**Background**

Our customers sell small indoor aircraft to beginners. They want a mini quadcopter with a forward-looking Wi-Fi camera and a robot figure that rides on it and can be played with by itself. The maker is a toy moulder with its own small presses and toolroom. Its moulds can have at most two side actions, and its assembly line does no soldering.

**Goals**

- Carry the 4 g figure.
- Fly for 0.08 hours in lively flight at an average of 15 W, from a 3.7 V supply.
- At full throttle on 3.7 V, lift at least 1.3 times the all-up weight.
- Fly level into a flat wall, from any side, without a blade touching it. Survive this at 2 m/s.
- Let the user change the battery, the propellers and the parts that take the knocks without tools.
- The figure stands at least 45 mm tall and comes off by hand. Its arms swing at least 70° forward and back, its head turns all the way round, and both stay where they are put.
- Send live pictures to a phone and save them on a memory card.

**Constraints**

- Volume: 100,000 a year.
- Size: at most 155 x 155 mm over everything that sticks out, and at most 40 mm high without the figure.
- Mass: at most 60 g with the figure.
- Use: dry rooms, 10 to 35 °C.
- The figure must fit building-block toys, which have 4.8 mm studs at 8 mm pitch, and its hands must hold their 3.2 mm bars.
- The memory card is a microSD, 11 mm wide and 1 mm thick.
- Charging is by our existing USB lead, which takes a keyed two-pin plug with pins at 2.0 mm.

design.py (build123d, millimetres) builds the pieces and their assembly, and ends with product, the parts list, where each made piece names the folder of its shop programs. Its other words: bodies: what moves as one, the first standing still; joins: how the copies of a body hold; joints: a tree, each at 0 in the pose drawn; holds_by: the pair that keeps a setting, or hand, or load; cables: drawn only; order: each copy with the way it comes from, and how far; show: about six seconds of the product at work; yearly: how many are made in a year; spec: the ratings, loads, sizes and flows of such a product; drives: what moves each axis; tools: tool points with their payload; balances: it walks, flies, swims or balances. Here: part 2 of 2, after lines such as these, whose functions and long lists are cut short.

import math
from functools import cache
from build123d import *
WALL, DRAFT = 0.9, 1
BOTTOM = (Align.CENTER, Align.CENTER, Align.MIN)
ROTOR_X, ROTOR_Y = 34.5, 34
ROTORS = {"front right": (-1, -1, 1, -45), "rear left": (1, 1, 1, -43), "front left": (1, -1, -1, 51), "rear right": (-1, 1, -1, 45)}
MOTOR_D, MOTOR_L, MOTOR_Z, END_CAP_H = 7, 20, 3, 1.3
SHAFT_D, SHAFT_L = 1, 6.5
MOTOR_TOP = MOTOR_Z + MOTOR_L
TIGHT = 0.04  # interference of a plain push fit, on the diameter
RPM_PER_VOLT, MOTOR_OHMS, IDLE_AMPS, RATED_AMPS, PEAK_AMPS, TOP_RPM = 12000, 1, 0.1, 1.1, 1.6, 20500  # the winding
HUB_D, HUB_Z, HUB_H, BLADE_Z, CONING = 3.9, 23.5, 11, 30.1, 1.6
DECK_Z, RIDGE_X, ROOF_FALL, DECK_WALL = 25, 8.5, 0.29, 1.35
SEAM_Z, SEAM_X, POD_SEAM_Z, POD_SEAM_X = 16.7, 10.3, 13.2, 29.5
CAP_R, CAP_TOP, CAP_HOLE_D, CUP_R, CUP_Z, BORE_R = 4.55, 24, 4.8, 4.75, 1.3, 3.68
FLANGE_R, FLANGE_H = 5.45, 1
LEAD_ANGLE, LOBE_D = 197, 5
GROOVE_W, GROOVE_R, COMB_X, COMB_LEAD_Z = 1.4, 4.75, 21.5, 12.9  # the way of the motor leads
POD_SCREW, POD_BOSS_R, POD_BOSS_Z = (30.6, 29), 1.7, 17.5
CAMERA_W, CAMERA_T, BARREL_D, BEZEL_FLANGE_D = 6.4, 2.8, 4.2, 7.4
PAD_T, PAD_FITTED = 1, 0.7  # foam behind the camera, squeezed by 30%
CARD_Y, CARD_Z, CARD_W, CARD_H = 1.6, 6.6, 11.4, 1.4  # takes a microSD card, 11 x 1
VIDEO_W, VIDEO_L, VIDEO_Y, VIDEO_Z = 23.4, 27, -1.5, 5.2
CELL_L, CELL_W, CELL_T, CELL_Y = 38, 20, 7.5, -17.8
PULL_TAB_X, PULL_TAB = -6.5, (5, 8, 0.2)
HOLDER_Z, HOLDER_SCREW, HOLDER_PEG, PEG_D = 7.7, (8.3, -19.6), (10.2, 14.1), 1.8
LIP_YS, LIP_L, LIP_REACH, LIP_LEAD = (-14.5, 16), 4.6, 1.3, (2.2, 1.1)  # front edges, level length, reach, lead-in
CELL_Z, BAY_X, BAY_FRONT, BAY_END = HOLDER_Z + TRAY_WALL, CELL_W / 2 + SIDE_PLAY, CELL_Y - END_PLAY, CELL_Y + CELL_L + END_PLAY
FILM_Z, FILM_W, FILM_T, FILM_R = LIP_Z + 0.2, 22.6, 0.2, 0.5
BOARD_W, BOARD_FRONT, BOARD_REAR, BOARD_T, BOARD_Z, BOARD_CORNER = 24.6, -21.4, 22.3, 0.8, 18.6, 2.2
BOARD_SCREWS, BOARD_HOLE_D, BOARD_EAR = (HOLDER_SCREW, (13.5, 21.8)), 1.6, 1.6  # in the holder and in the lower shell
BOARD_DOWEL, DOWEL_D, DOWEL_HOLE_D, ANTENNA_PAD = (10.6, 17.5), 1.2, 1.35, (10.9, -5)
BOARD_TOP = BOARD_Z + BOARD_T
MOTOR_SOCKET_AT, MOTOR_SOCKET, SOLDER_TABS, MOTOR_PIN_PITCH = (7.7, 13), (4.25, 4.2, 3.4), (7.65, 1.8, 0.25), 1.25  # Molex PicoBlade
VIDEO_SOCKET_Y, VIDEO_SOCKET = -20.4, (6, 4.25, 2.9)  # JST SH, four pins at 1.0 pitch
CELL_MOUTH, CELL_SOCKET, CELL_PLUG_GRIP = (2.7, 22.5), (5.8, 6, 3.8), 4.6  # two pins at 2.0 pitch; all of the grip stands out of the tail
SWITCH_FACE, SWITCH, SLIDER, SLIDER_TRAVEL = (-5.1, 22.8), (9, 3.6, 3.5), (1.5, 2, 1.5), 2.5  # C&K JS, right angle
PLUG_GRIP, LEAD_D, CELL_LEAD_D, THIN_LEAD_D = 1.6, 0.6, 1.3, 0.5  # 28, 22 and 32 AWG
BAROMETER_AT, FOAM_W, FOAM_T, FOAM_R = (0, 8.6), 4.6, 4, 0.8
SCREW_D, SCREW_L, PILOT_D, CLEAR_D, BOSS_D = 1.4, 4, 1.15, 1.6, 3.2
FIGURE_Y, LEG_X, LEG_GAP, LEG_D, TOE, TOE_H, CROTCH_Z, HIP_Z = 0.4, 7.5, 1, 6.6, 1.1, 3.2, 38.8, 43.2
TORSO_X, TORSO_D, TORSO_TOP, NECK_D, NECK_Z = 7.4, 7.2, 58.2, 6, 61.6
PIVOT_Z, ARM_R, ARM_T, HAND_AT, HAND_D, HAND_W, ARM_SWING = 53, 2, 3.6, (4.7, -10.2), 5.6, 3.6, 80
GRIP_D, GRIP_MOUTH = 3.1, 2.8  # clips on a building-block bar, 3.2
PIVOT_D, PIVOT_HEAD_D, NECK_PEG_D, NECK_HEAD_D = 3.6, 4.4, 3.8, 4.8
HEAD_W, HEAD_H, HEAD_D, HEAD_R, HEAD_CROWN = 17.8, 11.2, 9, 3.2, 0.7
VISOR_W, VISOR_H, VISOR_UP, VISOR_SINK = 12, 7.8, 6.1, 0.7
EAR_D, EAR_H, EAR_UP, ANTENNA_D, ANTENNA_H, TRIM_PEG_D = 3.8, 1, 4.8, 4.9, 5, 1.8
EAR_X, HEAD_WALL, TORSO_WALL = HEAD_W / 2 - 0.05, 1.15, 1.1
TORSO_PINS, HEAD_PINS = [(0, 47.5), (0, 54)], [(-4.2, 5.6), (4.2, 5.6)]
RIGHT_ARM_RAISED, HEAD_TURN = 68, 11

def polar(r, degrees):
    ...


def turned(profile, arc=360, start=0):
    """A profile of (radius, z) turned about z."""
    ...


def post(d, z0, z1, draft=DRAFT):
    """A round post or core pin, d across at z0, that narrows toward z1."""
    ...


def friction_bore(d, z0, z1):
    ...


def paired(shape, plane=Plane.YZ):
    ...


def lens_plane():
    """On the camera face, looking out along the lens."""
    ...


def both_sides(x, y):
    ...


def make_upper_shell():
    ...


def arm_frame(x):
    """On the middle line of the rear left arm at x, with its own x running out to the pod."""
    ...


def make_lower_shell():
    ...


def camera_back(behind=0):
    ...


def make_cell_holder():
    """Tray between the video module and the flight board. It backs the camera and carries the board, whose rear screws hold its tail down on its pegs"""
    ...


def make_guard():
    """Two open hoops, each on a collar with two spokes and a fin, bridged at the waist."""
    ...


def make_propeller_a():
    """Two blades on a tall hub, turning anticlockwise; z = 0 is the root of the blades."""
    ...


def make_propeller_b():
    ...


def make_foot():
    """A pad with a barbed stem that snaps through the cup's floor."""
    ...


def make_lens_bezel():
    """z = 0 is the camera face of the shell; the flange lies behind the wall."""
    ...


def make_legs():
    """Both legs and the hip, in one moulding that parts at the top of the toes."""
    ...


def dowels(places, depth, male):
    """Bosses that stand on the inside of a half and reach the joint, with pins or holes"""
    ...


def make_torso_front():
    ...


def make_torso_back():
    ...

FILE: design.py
@cache
def make_arm():
    """Arm and hand in one, the same on both sides; the origin is where its pivot leaves the torso."""
    x, z = HAND_AT
    with BuildPart() as limb:
        for height, middle, w, d in ((0, ARM_T / 2 + 0.1, ARM_T, 2 * ARM_R), (z * 0.35, ARM_T / 2 + 1.2, ARM_T + 0.2, 2 * ARM_R), (z + GRIP_D / 2 + 0.3, x - 0.2, ARM_T - 0.2, HAND_W - 0.2)):
            with BuildSketch(Plane.XY.offset(height)), Locations((middle, 0)):
                RectangleRounded(w, d, 1.2)
        loft()
    with BuildPart() as hand:
        with BuildSketch(Plane.XZ), Locations(HAND_AT):
            Circle(HAND_D / 2)
            Circle(GRIP_D / 2, mode=Mode.SUBTRACT)
            with Locations((0, -HAND_D / 2)):
                Rectangle(GRIP_MOUTH, HAND_D, mode=Mode.SUBTRACT)
        extrude(amount=HAND_W / 2, both=True)
        fillet(hand.edges().filter_by(GeomType.CIRCLE).filter_by(lambda e: e.radius > GRIP_D / 2 + 0.1), 0.6)
    with BuildPart() as arm:
        add(Rot(0, 90, 0) * post(2 * ARM_R, 0.1, ARM_T + 0.1, 0))
        fillet(arm.edges().filter_by(GeomType.CIRCLE), 1.2 - 0.05)
        add([limb.part, hand.part])
        r, behind = PIVOT_D / 2, -TORSO_WALL - 0.2
        add(Rot(0, 90, 0) * turned([(0, 1.5), (r, 1.5), (r, behind), (PIVOT_HEAD_D / 2, behind), (PIVOT_HEAD_D / 2, behind - 1.1), (0, behind - 1.1)]))
    return arm.part


def cushion(w, h, r, crown, taper=0):
    """A rounded outline with a crowned top and a lightly crowned bottom, narrower at the top by the taper."""
    with BuildSketch() as outline:
        with BuildLine():
            top, low = (w / 2 - taper, h / 2 - crown), (w / 2, -h / 2 + crown / 2)
            ThreePointArc(top, (0, h / 2), (-top[0], top[1]))
            Line((-top[0], top[1]), (-low[0], low[1]))
            ThreePointArc((-low[0], low[1]), (0, -h / 2), low)
            Line(low, top)
        make_face()
        fillet(outline.vertices(), r)
    return outline.sketch


def head_form(inset=0, floor=0):
    with BuildPart() as form:
        for z, less in ((0, 0), (HEAD_D / 2 - inset - floor, 1)):
            with BuildSketch(Plane.XY.offset(z)), Locations((0, HEAD_H / 2)):
                add(cushion(HEAD_W - 2 * inset - 1.1 * less, HEAD_H - 2 * inset - 0.4 * less, HEAD_R - inset, HEAD_CROWN * 2, 0.3))
        loft(ruled=True)
        fillet(form.edges().group_by(Axis.Z)[-1], 1.5 - inset)
    return form.part


def visor_outline(grow=0):
    return cushion(VISOR_W + 2 * grow, VISOR_H + 2 * grow, 2.2 + grow, HEAD_CROWN * 1.3, 0.6)


def head_seats():
    """Half holes for the neck, the antenna and the ears."""
    upright = Rot(-90, 0, 0)
    return [upright * friction_bore(NECK_PEG_D, -1, 2), upright * post(TRIM_PEG_D + 0.06, HEAD_H - 2, HEAD_H + 1, 0), Pos(0, EAR_UP) * Rot(0, 90, 0) * post(TRIM_PEG_D + 0.06, -HEAD_W / 2 - 1, HEAD_W / 2 + 1, 0)]


def head_half(face):
    """Lies on its joint face: x across, y up from the neck, z outward."""
    floor = VISOR_SINK * face
    with BuildPart() as half:
        add(head_form())
        # Flat lands for the antenna and the ears
        add(Rot(-90, 0, 0) * turned([(0, HEAD_H - 1), (ANTENNA_D / 2, HEAD_H - 1), (ANTENNA_D / 2, HEAD_H), (0, HEAD_H)], 180, 180))
        add(paired(Pos(0, EAR_UP) * Rot(0, 90, 0) * turned([(0, EAR_X - 1), (EAR_D / 2 + 0.2, EAR_X - 1), (EAR_D / 2 + 0.2, EAR_X), (0, EAR_X)], 180, 90)))
        add(head_form(HEAD_WALL, floor), mode=Mode.SUBTRACT)
        add(head_seats(), mode=Mode.SUBTRACT)
        add(dowels(HEAD_PINS, HEAD_D / 2 - floor - HEAD_WALL + 0.1, face))
        if face:
            with BuildSketch(Plane.XY.offset(HEAD_D / 2 - VISOR_SINK)), Locations((0, VISOR_UP)):
                add(visor_outline(0.05))
            extrude(amount=1, mode=Mode.SUBTRACT)
            add(Pos(0, VISOR_UP) * post(TRIM_PEG_D + 0.06, HEAD_D / 2, 0, 0), mode=Mode.SUBTRACT)
    return half.part


@cache
def make_head_front():
    return head_half(True)


@cache
def make_head_back():
    return head_half(False)


@cache
def make_visor():
    with BuildPart() as visor:
        with BuildSketch():
            add(visor_outline())
        extrude(amount=VISOR_SINK + 0.35, taper=2)
        fillet(visor.edges().group_by(Axis.Z)[-1], 0.3)
        add(post(TRIM_PEG_D, 0, -1.6))
    return visor.part


@cache
def make_ear():
    with BuildPart() as ear:
        with BuildSketch(Plane.XZ):
            with BuildLine():
                Polyline((0, EAR_H), (0, -1.6), (TRIM_PEG_D / 2 - 0.03, -1.6), (TRIM_PEG_D / 2, 0), (EAR_D / 2, 0), (EAR_D / 2 - 0.05, 0.45))
                TangentArc((0, EAR_H), (EAR_D / 2 - 0.05, 0.45), tangent=(1, 0))
            make_face()
        revolve(axis=Axis.Z)
    return ear.part


@cache
def make_antenna():
    r = ANTENNA_D / 2
    with BuildPart() as antenna:
        with BuildSketch(Plane.XZ):
            with BuildLine():
                Polyline((r - 0.9, 1.7), (0.7, ANTENNA_H), (0, ANTENNA_H), (0, -1.6), (TRIM_PEG_D / 2 - 0.03, -1.6), (TRIM_PEG_D / 2, 0), (r, 0))
                ThreePointArc((r, 0), (r - 0.25, 1), (r - 0.9, 1.7))
            make_face()
        revolve(axis=Axis.Z)
        fillet(antenna.edges().filter_by(GeomType.CIRCLE).sort_by(Axis.Z)[-1], 0.5)
    return antenna.part


def make_motor_can():
    with BuildPart() as can:
        with Locations((0, 0, END_CAP_H)):
            Cylinder(MOTOR_D / 2, MOTOR_L - END_CAP_H, align=BOTTOM)
        fillet(can.edges().sort_by(Axis.Z)[-1], 0.3)
        Cylinder(SHAFT_D / 2 + 0.02, MOTOR_L, align=BOTTOM, mode=Mode.SUBTRACT)
    return can.part


def make_motor_end_cap():
    with BuildPart() as cap:
        Cylinder(MOTOR_D / 2, END_CAP_H, align=BOTTOM)
        chamfer(cap.edges().sort_by(Axis.Z)[0], 0.3)
    return cap.part


def make_motor_shaft():
    with BuildPart() as shaft:
        with Locations((0, 0, END_CAP_H + 0.05)):
            Cylinder(SHAFT_D / 2, MOTOR_L + SHAFT_L - END_CAP_H - 0.05, align=BOTTOM)
        chamfer(shaft.edges().sort_by(Axis.Z)[-1], 0.1)
    return shaft.part


def make_camera():
    """Bought: a 0.3 MP module; z = 0 is the front of its base."""
    with BuildPart() as camera:
        Box(CAMERA_W, CAMERA_W, CAMERA_T, align=(Align.CENTER, Align.CENTER, Align.MAX))
        Cylinder(BARREL_D / 2, 2 * WALL - 0.55, align=BOTTOM)
        chamfer(camera.edges().sort_by(Axis.Z)[-1], 0.2)
    return camera.part


def make_video_module():
    """Bought: a Wi-Fi video board with its card socket, shield can and the camera's flat-cable socket"""
    with BuildPart() as module:
        Box(VIDEO_W, VIDEO_L, BOARD_T, align=BOTTOM)
        with BuildSketch(Plane.XY.offset(BOARD_T)):
            with Locations((VIDEO_W / 2 - 6.5, CARD_Y - VIDEO_Y)):
                Rectangle(13, CARD_W + 1.4)
            with Locations((-6.5, 1)):
                Rectangle(8.5, 17)
            with Locations((0, -VIDEO_L / 2 + 1.6)):
                Rectangle(7, 3)
        extrude(amount=1.45)
        with Locations((VIDEO_W / 2, CARD_Y - VIDEO_Y, CARD_Z - VIDEO_Z)):
            Box(24, CARD_W - 0.2, 1.05, mode=Mode.SUBTRACT)
    return module.part


def make_cell():
    """Bought: a pouch cell with its protection strip and a tab of tape to draw it by; the origin is the middle of its front bottom edge"""
    with BuildPart() as cell:
        Box(CELL_W, CELL_L, CELL_T, align=(Align.CENTER, Align.MIN, Align.MIN))
        fillet(cell.edges().filter_by(Axis.Y), 0.8)
        with Locations((PULL_TAB_X, CELL_L, CELL_T - 1)):
            Box(*PULL_TAB, align=(Align.CENTER, Align.MIN, Align.MAX))
    return cell.part


def mirrored(half):
    return half + [(-x, y) for x, y in reversed(half)]


def board_outline():
    """Two ears reach into the rear arms."""
    side, (x, y), ear = BOARD_W / 2, BOARD_SCREWS[1], BOARD_EAR
    return mirrored([(side - BOARD_CORNER, BOARD_FRONT), (side, BOARD_FRONT + BOARD_CORNER), (side, y - 2.7), (x + ear, y - 0.6), (x + ear, y + 0.7), (x + 0.7, y + ear), (side - 0.5, y + ear), (side - 2, BOARD_REAR)])


def board_holes():
    return [(k * x, y, d) for (x, y), d in (*((at, BOARD_HOLE_D) for at in BOARD_SCREWS), (BOARD_DOWEL, DOWEL_HOLE_D)) for k in (1, -1)]


def make_flight_board():
    with BuildPart() as board:
        with BuildSketch():
            Polygon(*board_outline(), align=None)
        extrude(amount=BOARD_T)
        for x, y, d in board_holes():
            with Locations((x, y)):
                Hole(d / 2)
    return board.part


def foam_pad(thickness):
    with BuildPart() as foam:
        with BuildSketch():
            RectangleRounded(FOAM_W, FOAM_W, FOAM_R)
        extrude(amount=thickness)
    return foam.part


def make_barometer_foam():
    """Open-cell foam, stuck under the deck; its dry face lies on the barometer's port"""
    return foam_pad(FOAM_T)


def make_camera_pad():
    return foam_pad(PAD_T)


def film_outline():
    """From end to end of the bay, notched round the holder's lips."""
    side, notch, (front, rear) = FILM_W / 2, BAY_X - LIP_REACH - 0.2, LIP_YS
    behind = front + LIP_L + LIP_LEAD[0] + 0.2
    return mirrored([(side, CELL_Y), (side, front - 0.2), (notch, front - 0.2), (notch, behind), (side, behind), (side, rear - 0.2), (notch, rear - 0.2), (notch, BAY_END - 0.1)])


def make_insulator():
    """Film that roofs the whole bay and keeps the board's parts off the pouch"""
    with BuildPart() as film:
        with BuildSketch() as blank:
            Polygon(*film_outline(), align=None)
            fillet(blank.vertices(), FILM_R)
        extrude(amount=FILM_T)
    return film.part


def plug_nose(size, over=0):
    """The part of a plug that enters its socket, with the key that polarises it."""
    w, d, h = size
    with BuildPart() as nose:
        with BuildSketch(Plane.XZ), Locations((0, h / 2)):
            Rectangle(w - 1 + over, h - 1.2)
            with Locations((0, h / 2 - 0.6)):
                Rectangle(1, 0.6)
        extrude(amount=d - 1.2)
    return nose.part


def socket(size, tabs=None):
    """Bought: a side-entry socket; its mouth is at y = 0 and faces +y"""
    with BuildPart() as housing:
        Box(*size, align=(Align.CENTER, Align.MAX, Align.MIN))
        if tabs:
            with Locations((0, -size[1] / 2)):
                Box(*tabs, align=BOTTOM)
        add(plug_nose(size), mode=Mode.SUBTRACT)
    return housing.part


def plug(size, grip=PLUG_GRIP):
    """Bought on the end of its lead"""
    with BuildPart() as housing:
        with Locations((0, 0, size[2] / 2)):
            Box(size[0] - 0.4, grip, size[2] - 0.6, align=(Align.CENTER, Align.MIN, Align.CENTER))
        add(plug_nose(size, TIGHT))
    return housing.part


def make_switch():
    """Bought: a slide switch; its face is at y = 0 and looks toward +y"""
    with BuildPart() as case:
        Box(*SWITCH, align=(Align.CENTER, Align.MAX, Align.MIN))
        with Locations((0, 0, SWITCH[2] / 2)):
            Box(SLIDER[0] + SLIDER_TRAVEL, SLIDER[1], SLIDER[2] + 0.1, align=(Align.CENTER, Align.MAX, Align.CENTER), mode=Mode.SUBTRACT)
    return case.part


def make_switch_slider():
    """Half of it runs in the case"""
    with BuildPart() as slider:
        Box(SLIDER[0], 2 * SLIDER[1] - 0.1, SLIDER[2])
    return slider.part


def make_screw():
    """Bought: thread-forming pan head screw with a cross recess."""
    with BuildPart() as screw:
        add(turned([(0, -SCREW_L), (0.15, -SCREW_L), (SCREW_D / 2, 1.1 - SCREW_L), (SCREW_D / 2, 0), (1.35, 0), (1.35, 0.65), (0.95, 1.15), (0, 1.15)]))
        with BuildSketch(Plane.XY.offset(1.15)):
            Rectangle(1.5, 0.35)
            Rectangle(0.35, 1.5)
        extrude(amount=-0.5, mode=Mode.SUBTRACT)
    return screw.part


def pod(name, z=0, turn=0):
    side, end = ROTORS[name][:2]
    return Pos(side * ROTOR_X, end * ROTOR_Y, z) * Rot(0, 0, turn)


def motor_socket_at(name):
    side, end = ROTORS[name][:2]
    return Pos(side * MOTOR_SOCKET_AT[0], end * MOTOR_SOCKET_AT[1], BOARD_TOP) * Rot(0, 0, 90 - 90 * end)


def plus_lane(name):
    """Pin 1 of every motor plug takes the plus lead, red or white: 1 where that is the outer pin, -1 where the inner"""
    side, end = ROTORS[name][:2]
    return side * end


def wire(d, colour, *points):
    return {"d": d, "finish": colour + " plastic", "through": [["airframe", list(at), list(way)] for at, way in points]}


def motor_lead(name, lane):
    """From the end cap, up the groove of the cup, through the comb in the arm and over the board to the plug."""
    side, end, hand, _ = ROTORS[name]
    out, aside = Vector(*polar(1, LEAD_ANGLE)), Vector(*polar(lane * LEAD_D / 2, LEAD_ANGLE + 90))
    in_pod = lambda r, z: Vector(ROTOR_X, ROTOR_Y, z) + out * r + aside
    in_arm = lambda x, z, rise: (arm_frame(x).from_local_coords((0, -lane * LEAD_D / 2, z)), Vector(0, 0, rise) - arm_frame(x).x_dir)
    climb, bend, well = GROOVE_R - LEAD_D / 2 - 0.03, 3.1 * LEAD_D, CUP_Z + WALL + LEAD_D / 2 + 0.03
    round_cap = [(in_pod(climb - bend + polar(bend, a)[0], well + bend + polar(bend, a)[1]), out * polar(1, a + 90)[0] + Vector(0, 0, polar(1, a + 90)[1])) for a in (-115, -90, -45, 0)]
    (x, y), level = MOTOR_SOCKET_AT, BOARD_TOP + MOTOR_SOCKET[2] / 2
    points = [*round_cap, (in_pod(climb, 9.4), (0, 0, 1)), in_arm(27.6, 12.1, 0.15), in_arm(COMB_X, COMB_LEAD_Z, 0.3), in_arm(17.8, 17.2, 1.8), in_arm(14.2, level, 0),
              ((x + 2.2 + lane * 0.35, y + 5.6 - lane * 0.25, level), (-1, -1.3, 0)), ((x + lane * MOTOR_PIN_PITCH / 2, y + PLUG_GRIP, level), (0, -1, 0))]
    flip = lambda v: (side * Vector(v).X, end * Vector(v).Y, Vector(v).Z)
    return wire(LEAD_D, (("red", "blue") if hand < 0 else ("white", "black"))[lane != plus_lane(name)], *[(flip(at), flip(way)) for at, way in points])


def cell_lead(lane):
    """A loop of nearly 30 mm that hangs behind the tail, clear of switch and latch: the plug comes out with slack to spare."""
    x, y, z = CELL_MOUTH[0] + lane, CELL_MOUTH[1] + CELL_PLUG_GRIP, BOARD_TOP + CELL_SOCKET[2] / 2
    corner, bend, low = CELL_W / 2 - 1.5 + lane * 0.7, 3.3 * CELL_LEAD_D, HOLDER_Z - 0.5
    turn = lambda at_x, at_z, a, lean: ((at_x, y + polar(bend, a)[0], at_z + polar(bend, a)[1]), (lean, *polar(1, a + 90)))
    return wire(CELL_LEAD_D, ("black", "red")[lane > 0], ((corner, CELL_Y + CELL_L, CELL_Z + 3), (0, 1, -0.7)), turn(corner, low + bend, -125, 0), turn(corner, low + bend, -90, 0),
                turn(corner - 0.4, low + bend, -45, -0.25), turn(corner - 1.6, low + bend, 0, -0.45), turn(x + 1.4, z - bend, 0, -0.45), turn(x + 0.3, z - bend, 45, -0.2), turn(x, z - bend, 90, 0))


def video_lead(pin):
    """Ground, supply and the two serial lines: a loop in the nose, then two abreast and two deep under the holder to the module."""
    lane, x, layer = pin - 1.5, CAMERA_W / 2 + 1.6 + pin % 2 * THIN_LEAD_D, (1 - pin // 2) * THIN_LEAD_D
    y, z, bend = BAY_FRONT - 0.3, HOLDER_Z + 0.8, 3.3 * THIN_LEAD_D + layer
    return wire(THIN_LEAD_D, ("black", "red", "yellow", "white")[pin], ((lane, VIDEO_SOCKET_Y - PLUG_GRIP, BOARD_TOP + VIDEO_SOCKET[2] / 2), (0, -1, 0)),
                ((2 + 0.7 * lane, VIDEO_SOCKET_Y - 4.6, BOARD_Z - 0.4), (0.6, 0, -1)), ((x, y - bend - 1, 13.2), (0, 0.6, -1)),
                ((x, y - bend, z), (0, 0, -1)), ((x, y, z - bend), (0, 1, 0)), ((x, VIDEO_Y - VIDEO_L / 2 + 2 - 2 * layer, VIDEO_Z + BOARD_T + 0.2), (0, 1, -0.15)))


def antenna_end(side):
    """Through the comb of a front arm, under the motor's leads, which keep it there."""
    return [((side * x, -arm_frame(x).origin.Y, z), (side, -0.62, fall)) for x, z, fall in ((COMB_X, COMB_LEAD_Z - 0.6, -0.3), (COMB_X + 1.5, COMB_LEAD_Z - 1, -0.25))]


FRONT, BACK, UPWARD = Rot(90, 0, 0), Rot(0, 0, 180) * Rot(90, 0, 0), Rot(180, 0, 0)
CHEST = Pos(0, FIGURE_Y)
HEAD = Pos(0, FIGURE_Y, NECK_Z) * Rot(0, 0, HEAD_TURN)
CELL_SOCKET_AT, VIDEO_SOCKET_AT = Pos(*CELL_MOUTH, BOARD_TOP), Pos(0, VIDEO_SOCKET_Y, BOARD_TOP) * Rot(0, 0, 180)
SLIDER_AT = (SWITCH_FACE[0] - SLIDER_TRAVEL / 2, SWITCH_FACE[1], BOARD_TOP + SWITCH[2] / 2)

if __name__ == "__main__":
    assembly = Compound(children=[
        Pos() * make_upper_shell(),  # Upper shell-1
        Pos() * make_lower_shell(),  # Lower shell-1
        *[Rot(0, 0, a) * make_guard() for a in (0, 180)],  # Guard
        *[pod(n, BLADE_Z, r[3]) * make_propeller_a() for n, r in ROTORS.items() if r[2] > 0],  # Propeller A
        *[pod(n, BLADE_Z, r[3]) * make_propeller_b() for n, r in ROTORS.items() if r[2] < 0],  # Propeller B
        *[pod(n, MOTOR_Z) * make_motor_can() for n in ROTORS],  # Motor can
        *[pod(n, MOTOR_Z) * make_motor_end_cap() for n in ROTORS],  # Motor end cap
        *[pod(n, MOTOR_Z) * make_motor_shaft() for n in ROTORS],  # Motor shaft
        *[pod(n) * make_foot() for n in ROTORS],  # Foot
        lens_plane().location * make_lens_bezel(),  # Lens bezel-1
        lens_plane().location * Pos(0, 0, -2 * WALL) * make_camera(),  # Camera-1
        camera_back(PAD_T).location * make_camera_pad(),  # Camera pad-1
        Pos(0, VIDEO_Y, VIDEO_Z) * make_video_module(),  # Video module-1
        Pos() * make_cell_holder(),  # Cell holder-1
        Pos(0, 0, FILM_Z) * make_insulator(),  # Insulator-1
        Pos(0, CELL_Y, CELL_Z) * make_cell(),  # Cell-1
        Pos(0, 0, BOARD_Z) * make_flight_board(),  # Flight board-1
        Pos(*BAROMETER_AT, DECK_Z - DECK_WALL - FOAM_T) * make_barometer_foam(),  # Barometer foam-1
        *[motor_socket_at(n) * socket(MOTOR_SOCKET, SOLDER_TABS) for n in ROTORS],  # Motor socket
        *[motor_socket_at(n) * plug(MOTOR_SOCKET) for n in ROTORS],  # Motor plug
        CELL_SOCKET_AT * socket(CELL_SOCKET),  # Cell socket-1
        CELL_SOCKET_AT * plug(CELL_SOCKET, CELL_PLUG_GRIP),  # Cell plug-1
        Pos(*SWITCH_FACE, BOARD_TOP) * make_switch(),  # Switch-1
        Pos(*SLIDER_AT) * make_switch_slider(),  # Switch slider-1
        VIDEO_SOCKET_AT * socket(VIDEO_SOCKET),  # Video socket-1
        VIDEO_SOCKET_AT * plug(VIDEO_SOCKET),  # Video plug-1
        *[Pos(r[0] * POD_SCREW[0], r[1] * POD_SCREW[1], POD_SEAM_Z - FLANGE_H) * UPWARD * make_screw() for r in ROTORS.values()],  # Shell screw
        *[place * Pos(0, 0, BOARD_TOP) * make_screw() for at in BOARD_SCREWS for place in both_sides(*at)],  # Board screw
        *[place * Pos(0, 0, HOLDER_Z - WALL) * UPWARD * make_screw() for place in both_sides(*HOLDER_SCREW)],  # Holder screw
        Pos() * make_legs(),  # Legs-1
        CHEST * FRONT * make_torso_front(),  # Torso front-1
        CHEST * BACK * make_torso_back(),  # Torso back-1
        CHEST * Pos(-TORSO_X, 0, PIVOT_Z) * Rot(-RIGHT_ARM_RAISED, 0, 0) * Rot(0, 0, 180) * make_arm(),  # Arm-1
        CHEST * Pos(TORSO_X, 0, PIVOT_Z) * make_arm(),  # Arm-2
        HEAD * FRONT * make_head_front(),  # Head front-1
        HEAD * BACK * make_head_back(),  # Head back-1
        HEAD * FRONT * Pos(0, VISOR_UP, HEAD_D / 2 - VISOR_SINK) * make_visor(),  # Visor-1
        *[HEAD * Pos(k * EAR_X, 0, EAR_UP) * Rot(0, 90 * k, 0) * make_ear() for k in (1, -1)],  # Ear
        HEAD * Pos(0, 0, HEAD_H) * make_antenna(),  # Antenna-1
    ])


def moulded(name, material, finish):
    return {name: {"folder": name.lower().replace(" ", "_"), "material": material, "finish": finish}}


def copies(name, count=4):
    return [f"{name}-{k}" for k in range(1, count + 1)]


def put(what, way, travel):
    return {"put": what if isinstance(what, list) else [what], "from": list(way), "travel": travel}


def motor_torque(amps):
    return round((amps - IDLE_AMPS) * 60 / (2 * math.pi * RPM_PER_VOLT), 5)


WHITE, BLACK, TURQUOISE = "#f4f3f6 plastic", "black plastic", "#2cc4e0 plastic"
MOTOR = f"coreless brushed motor 7 x 20 mm, 3.7 V {RATED_AMPS} A, {PEAK_AMPS} A peak, Kv {RPM_PER_VOLT}, {MOTOR_OHMS} ohm, 1 mm shaft, with 28 AWG leads"
SLIDE_SWITCH = "slide switch SPDT, right angle, 6 V 0.3 A"
PROPELLERS = copies("Propeller A", 2) + copies("Propeller B", 2)
UP, DOWN, AFT, FORE = (0, 0, 1), (0, 0, -1), (0, 1, 0), (0, -1, 0)
FACING, EAR_WAY, INSIDE_NOSE = (*polar(1, HEAD_TURN - 90), 0), (*polar(1, HEAD_TURN), 0), tuple(-lens_plane().z_dir)

product = {
    "name": "Fei Lun mini quadcopter with robot figure",
    "yearly": 100000,
    "balances": True,
    "pieces": {
        **moulded("Upper shell", "PC/ABS", WHITE), **moulded("Lower shell", "PC/ABS", WHITE),  # ABS would soften round the motors
        **{n: p for name in ("Cell holder", "Legs", "Torso front", "Torso back", "Arm", "Head front", "Head back") for n, p in moulded(name, "ABS", WHITE).items()},
        **{n: p for name in ("Lens bezel", "Visor", "Ear", "Antenna") for n, p in moulded(name, "ABS", BLACK).items()},
        **moulded("Guard", "PP", WHITE), **moulded("Propeller A", "PP", TURQUOISE), **moulded("Propeller B", "PP", TURQUOISE), **moulded("Foot", "rubber", "black rubber"),
        "Flight board": {"folder": "flight_board", "material": "FR4", "finish": "#0f5c2e plastic"},  # the green is its solder mask
        "Insulator": {"folder": "insulator", "material": "PET", "finish": BLACK},
        "Barometer foam": {"folder": "barometer_foam", "material": "foam", "finish": "dark grey foam"},
        "Camera pad": {"folder": "camera_pad", "material": "foam", "finish": "dark grey foam"},
        "Motor can": {"bought": MOTOR, "material": "steel", "finish": "nickel", "grams": 3.0},
        "Motor end cap": {"bought": MOTOR, "material": "PA6", "finish": BLACK, "grams": 0.2},
        "Motor shaft": {"bought": MOTOR, "material": "steel", "finish": "steel", "grams": 0.15},
        "Camera": {"bought": "camera module 0.3 MP 2.8 V 0.1 W, on a flat cable", "finish": BLACK, "grams": 0.4},
        "Video module": {"bought": "Wi-Fi video module 2.4 GHz, 3.7 V 0.8 W, with its own converter, serial port and microSD socket", "finish": "#1d4f91 paint", "grams": 2.6},
        "Cell": {"bought": "lithium polymer pouch cell 3.7 V 350 mAh 25 C, with protection circuit, lead and pull tab", "finish": "#2456b8 plastic", "grams": 9.7},
        "Motor socket": {"bought": "Molex PicoBlade 53261-0271 socket, 2 pins, 2 A on 28 AWG", "material": "PA6", "finish": "ivory plastic", "grams": 0.07},
        "Motor plug": {"bought": "Molex PicoBlade 51021-0200 plug, 2 pins, 2 A on 28 AWG", "material": "PA6", "finish": "ivory plastic", "grams": 0.04},
        "Cell socket": {"bought": "battery socket, 2 round pins at 2.0 mm, side entry, with two through-hole legs, 9 A", "material": "PA6", "finish": "ivory plastic", "grams": 0.15},
        "Cell plug": {"bought": "battery plug, 2 round pins at 2.0 mm, keyed, with a grip that clamps its leads, 9 A", "material": "PA6", "finish": "ivory plastic", "grams": 0.2},
        "Switch": {"bought": SLIDE_SWITCH, "material": "PA6", "finish": BLACK, "grams": 0.18},
        "Switch slider": {"bought": SLIDE_SWITCH, "material": "PA6", "finish": BLACK, "grams": 0.02},
        "Video socket": {"bought": "JST SH SM04B socket, 4 pins, 1 A", "material": "PA6", "finish": "ivory plastic", "grams": 0.09},
        "Video plug": {"bought": "JST SH SHR-04V plug, 4 pins, 1 A", "material": "PA6", "finish": "ivory plastic", "grams": 0.05},
        **{name: {"bought": f"TAPPING {SCREW_D}x{SCREW_L}"} for name in ("Shell screw", "Board screw", "Holder screw")},
    },
    "bodies": {
        "airframe": ["Upper shell-1"],
        **{f"{n} rotor": [shaft, prop] for n, shaft, prop in zip(ROTORS, copies("Motor shaft"), PROPELLERS)},
        "right arm": ["Arm-1"], "left arm": ["Arm-2"], "slider": ["Switch slider-1"],
        "head": ["Head front-1", "Head back-1", "Visor-1", "Ear-1", "Ear-2", "Antenna-1"],
    },

    "joins": [
        # Crush ribs in the cup grip each can; the cap centres its top and shuts it in
        *[[can, "Lower shell-1", "press"] for can in copies("Motor can")],
        *[[prop, shaft, "press"] for prop, shaft in zip(PROPELLERS, copies("Motor shaft"))],
        *[[foot, "Lower shell-1", "snap"] for foot in copies("Foot")],
        *[[guard, "Upper shell-1", "snap"] for guard in copies("Guard", 2)],
        *[[s, "Flight board-1", "solder"] for s in (*copies("Motor socket"), "Cell socket-1", "Video socket-1", "Switch-1")],
        *[[p, p.replace("plug", "socket"), "press"] for p in (*copies("Motor plug"), "Cell plug-1", "Video plug-1")],
        # These four are stuck with adhesive backing or double-sided tape, and peel off
        ["Barometer foam-1", "Upper shell-1", "glue"], ["Camera pad-1", "Camera-1", "glue"], ["Video module-1", "Lower shell-1", "glue"], ["Insulator-1", "Cell holder-1", "glue"],
        ["Cell-1", "Cell holder-1", "snap"], ["Camera-1", "Lens bezel-1", "press"],
        ["Legs-1", "Upper shell-1", "press"],  # a building-block fit that comes off by hand
        ["Torso back-1", "Legs-1", "glue"], ["Torso front-1", "Torso back-1", "glue"],
        ["Head front-1", "Head back-1", "glue"], *[[trim, "Head front-1", "glue"] for trim in ("Visor-1", "Ear-1", "Ear-2", "Antenna-1")],
    ],
    "joints": [
        *[{"name": n, "type": "hinge", "on": "airframe", "moves": f"{n} rotor", "at": list(pod(n, MOTOR_TOP).position), "axis": [0, 0, r[2]]} for n, r in ROTORS.items()],
        {"name": "right shoulder", "type": "hinge", "on": "airframe", "moves": "right arm", "at": [-TORSO_X, FIGURE_Y, PIVOT_Z], "axis": [-1, 0, 0],
         "range": [-ARM_SWING - RIGHT_ARM_RAISED, ARM_SWING - RIGHT_ARM_RAISED], "holds_by": ["Arm-1", "Torso front-1"]},
        {"name": "left shoulder", "type": "hinge", "on": "airframe", "moves": "left arm", "at": [TORSO_X, FIGURE_Y, PIVOT_Z], "axis": [-1, 0, 0],
         "range": [-ARM_SWING, ARM_SWING], "holds_by": ["Arm-2", "Torso front-1"]},
        {"name": "neck", "type": "hinge", "on": "airframe", "moves": "head", "at": [0, FIGURE_Y, NECK_Z], "axis": list(UP), "holds_by": ["Head front-1", "Torso front-1"]},
        {"name": "power", "type": "slide", "on": "airframe", "moves": "slider", "at": list(SLIDER_AT), "axis": [1, 0, 0], "range": [0, SLIDER_TRAVEL], "holds_by": ["Switch slider-1", "Switch-1"]},
    ],
    # Direct drive at 0.8 mN m an ampere. The propeller gives 18.5 g a mN m: hovering takes 13 g, 15,800 rpm, 0.7 mN m and 1 A, and leaves 1.2 W in the motor.
    # Full throttle gives 22 g at 20,500 rpm and 1.6 A on a fresh cell, and 19.5 g at 3.7 V: 1.7 and 1.5 times the weight with the figure.
    "drives": [{"joint": n, "by": [can, shaft], "rated": motor_torque(RATED_AMPS), "peak": motor_torque(PEAK_AMPS), "speed": TOP_RPM * 6, "brake": False}
               for n, can, shaft in zip(ROTORS, copies("Motor can"), copies("Motor shaft"))],
    "tools": [{"on": "Upper shell-1", "at": [0, 0, DECK_Z], "payload_kg": 0.004}],
    # VBAT, 3.7 V from the cell by its lead and J1: 3 A hovering, 6.7 A at most, when it sags to 3 V on a spent cell.
    #   Each motor, 1.6 A at most: low-side MOSFET Q1 to Q4 with a flyback diode, socket J2 to J5, its own pair of leads through the arm.
    #   The four sockets have one pin-out: VBAT on pin 1, the MOSFET's drain on pin 2.
    #   A 0.02 ohm resistor, R1 to R4, lies in each MOSFET's source. U1 reads them, and cuts all four motors when one is blocked for 0.2 s.
    # VSW, VBAT behind the power switch SW1: 0.26 A, for the motors' current passes the switch by. The video module hangs on J6, and the camera on the module's flat cable.
    #   J6 also carries U1's serial port: shutter and record commands go out, and the phone's flight commands come in.
    # +2V8 from the regulator U5, 40 mA: controller U1, gyro U2, receiver U3 with its wire antenna, barometer U4 and two lamps, all on the board.
    # There are no brakes or encoders. With the switch off, resistors hold the MOSFETs' gates low, which cuts the drives.
    "cables": [
        *[motor_lead(n, lane) for n in ROTORS for lane in (1, -1)],
        *[cell_lead(lane) for lane in (1, -1)],
        *[video_lead(pin) for pin in range(4)],
        # The camera's flat cable, and the two wire antennas, a quarter wave long, which end free in the front arms
        wire(0.2, "orange", ((0, -20.3, 7.2), (0, 1, -0.2)), ((0, VIDEO_Y - VIDEO_L / 2 + 0.1, VIDEO_Z + 1.5), AFT)),
        wire(THIN_LEAD_D, "grey", ((*ANTENNA_PAD, BOARD_TOP + 0.2), (0.1, -1, 0.2)), ((11.6, -11, 20.6), FORE), ((11.9, -17, 20.3), (0.2, -1, -0.1)), ((14, -21.2, 18.5), (1, -1.2, -1)), ((17.3, -24.2, 14.3), (1, -0.7, -0.9)), *antenna_end(1)),
        wire(THIN_LEAD_D, "grey", ((-11.2, -8, VIDEO_Z + BOARD_T + 0.2), (0, -1, 0.05)), ((-12.05, -14.2, 7.6), (-0.15, -0.7, 1)), ((-12.3, -18.5, 13.4), (-0.2, -1, 0.3)), ((-16, -23.4, 13.4), (-1, -0.75, -0.1)), *antenna_end(-1)),
    ],
    # All the electrics are built up in the open lower shell; no lead crosses the seam, and the upper shell goes on as a lid
    "order": [
        {"put": ["Lower shell-1"]},
        put(copies("Foot"), DOWN, 5),
        {"group": "eye", "steps": [{"put": ["Lens bezel-1"]}, put("Camera-1", INSIDE_NOSE, 4), put("Camera pad-1", INSIDE_NOSE, 4)]},
        {"put": ["@eye"], "path": [[4 * v for v in INSIDE_NOSE], [0, 0, 15]]},
        put("Video module-1", UP, 16),
        put("Cell holder-1", UP, 16),
        put(copies("Holder screw", 2), DOWN, 10),
        put("Insulator-1", UP, 6),
        {"group": "flight unit", "steps": [
            {"put": ["Flight board-1"]},
            put([*copies("Motor socket"), "Cell socket-1", "Video socket-1"], UP, 6),
            put(["Switch-1", "Switch slider-1"], UP, 6)]},
        put("@flight unit", UP, 8),
        put(copies("Board screw"), UP, 10),
        *[put([f"Motor can-{k}", f"Motor end cap-{k}", f"Motor shaft-{k}"], UP, 14) for k in range(1, 5)],
        {"put": ["Motor plug-1", "Motor plug-3", "Video plug-1"], "path": [[0, -3.3, 0], [0, 0, 6]]},
        {"put": ["Motor plug-2", "Motor plug-4"], "path": [[0, 3.3, 0], [0, 0, 6]]},
        {"group": "lid", "steps": [{"put": ["Upper shell-1"]}, put("Barometer foam-1", DOWN, 12)]},
        put("@lid", UP, 20),
        put(copies("Shell screw"), DOWN, 16),
        put("Cell-1", AFT, 45),
        put("Cell plug-1", AFT, 6),  # it hangs on the cell's lead, and is pulled to take the charging lead
        put(copies("Guard", 2), UP, 18),
        put(PROPELLERS, UP, 10),
        {"group": "figure", "steps": [
            {"put": ["Legs-1"]},
            put("Torso back-1", AFT, 10),
            put(["Arm-1", "Arm-2"], FORE, 10),
            put("Torso front-1", FORE, 20),
            put("Head back-1", [-v for v in FACING], 10),
            put("Head front-1", FACING, 10),
            put("Visor-1", FACING, 5),
            put("Ear-1", EAR_WAY, 4),
            put("Ear-2", [-v for v in EAR_WAY], 4),
            put("Antenna-1", UP, 4)]},
        put("@figure", UP, 6),
    ],
    "show": [
        {"move": {"power": SLIDER_TRAVEL, "right shoulder": -RIGHT_ARM_RAISED, "left shoulder": 70, "neck": -45}, "seconds": 1},
        {"move": {**{n: 720 for n in ROTORS}, "neck": 30}, "seconds": 1.5},
        {"move": {**{n: 3600 for n in ROTORS}, "right shoulder": 0, "left shoulder": -30, "neck": 0}, "seconds": 2.5, "steady": True},
        {"move": {**{n: 4320 for n in ROTORS}, "left shoulder": 0}, "seconds": 1},
    ],
    "spec": {"grams": 49, "size": [140, 135, None], "volts": 3.7, "watts": 15, "run_hours": 0.08},
}
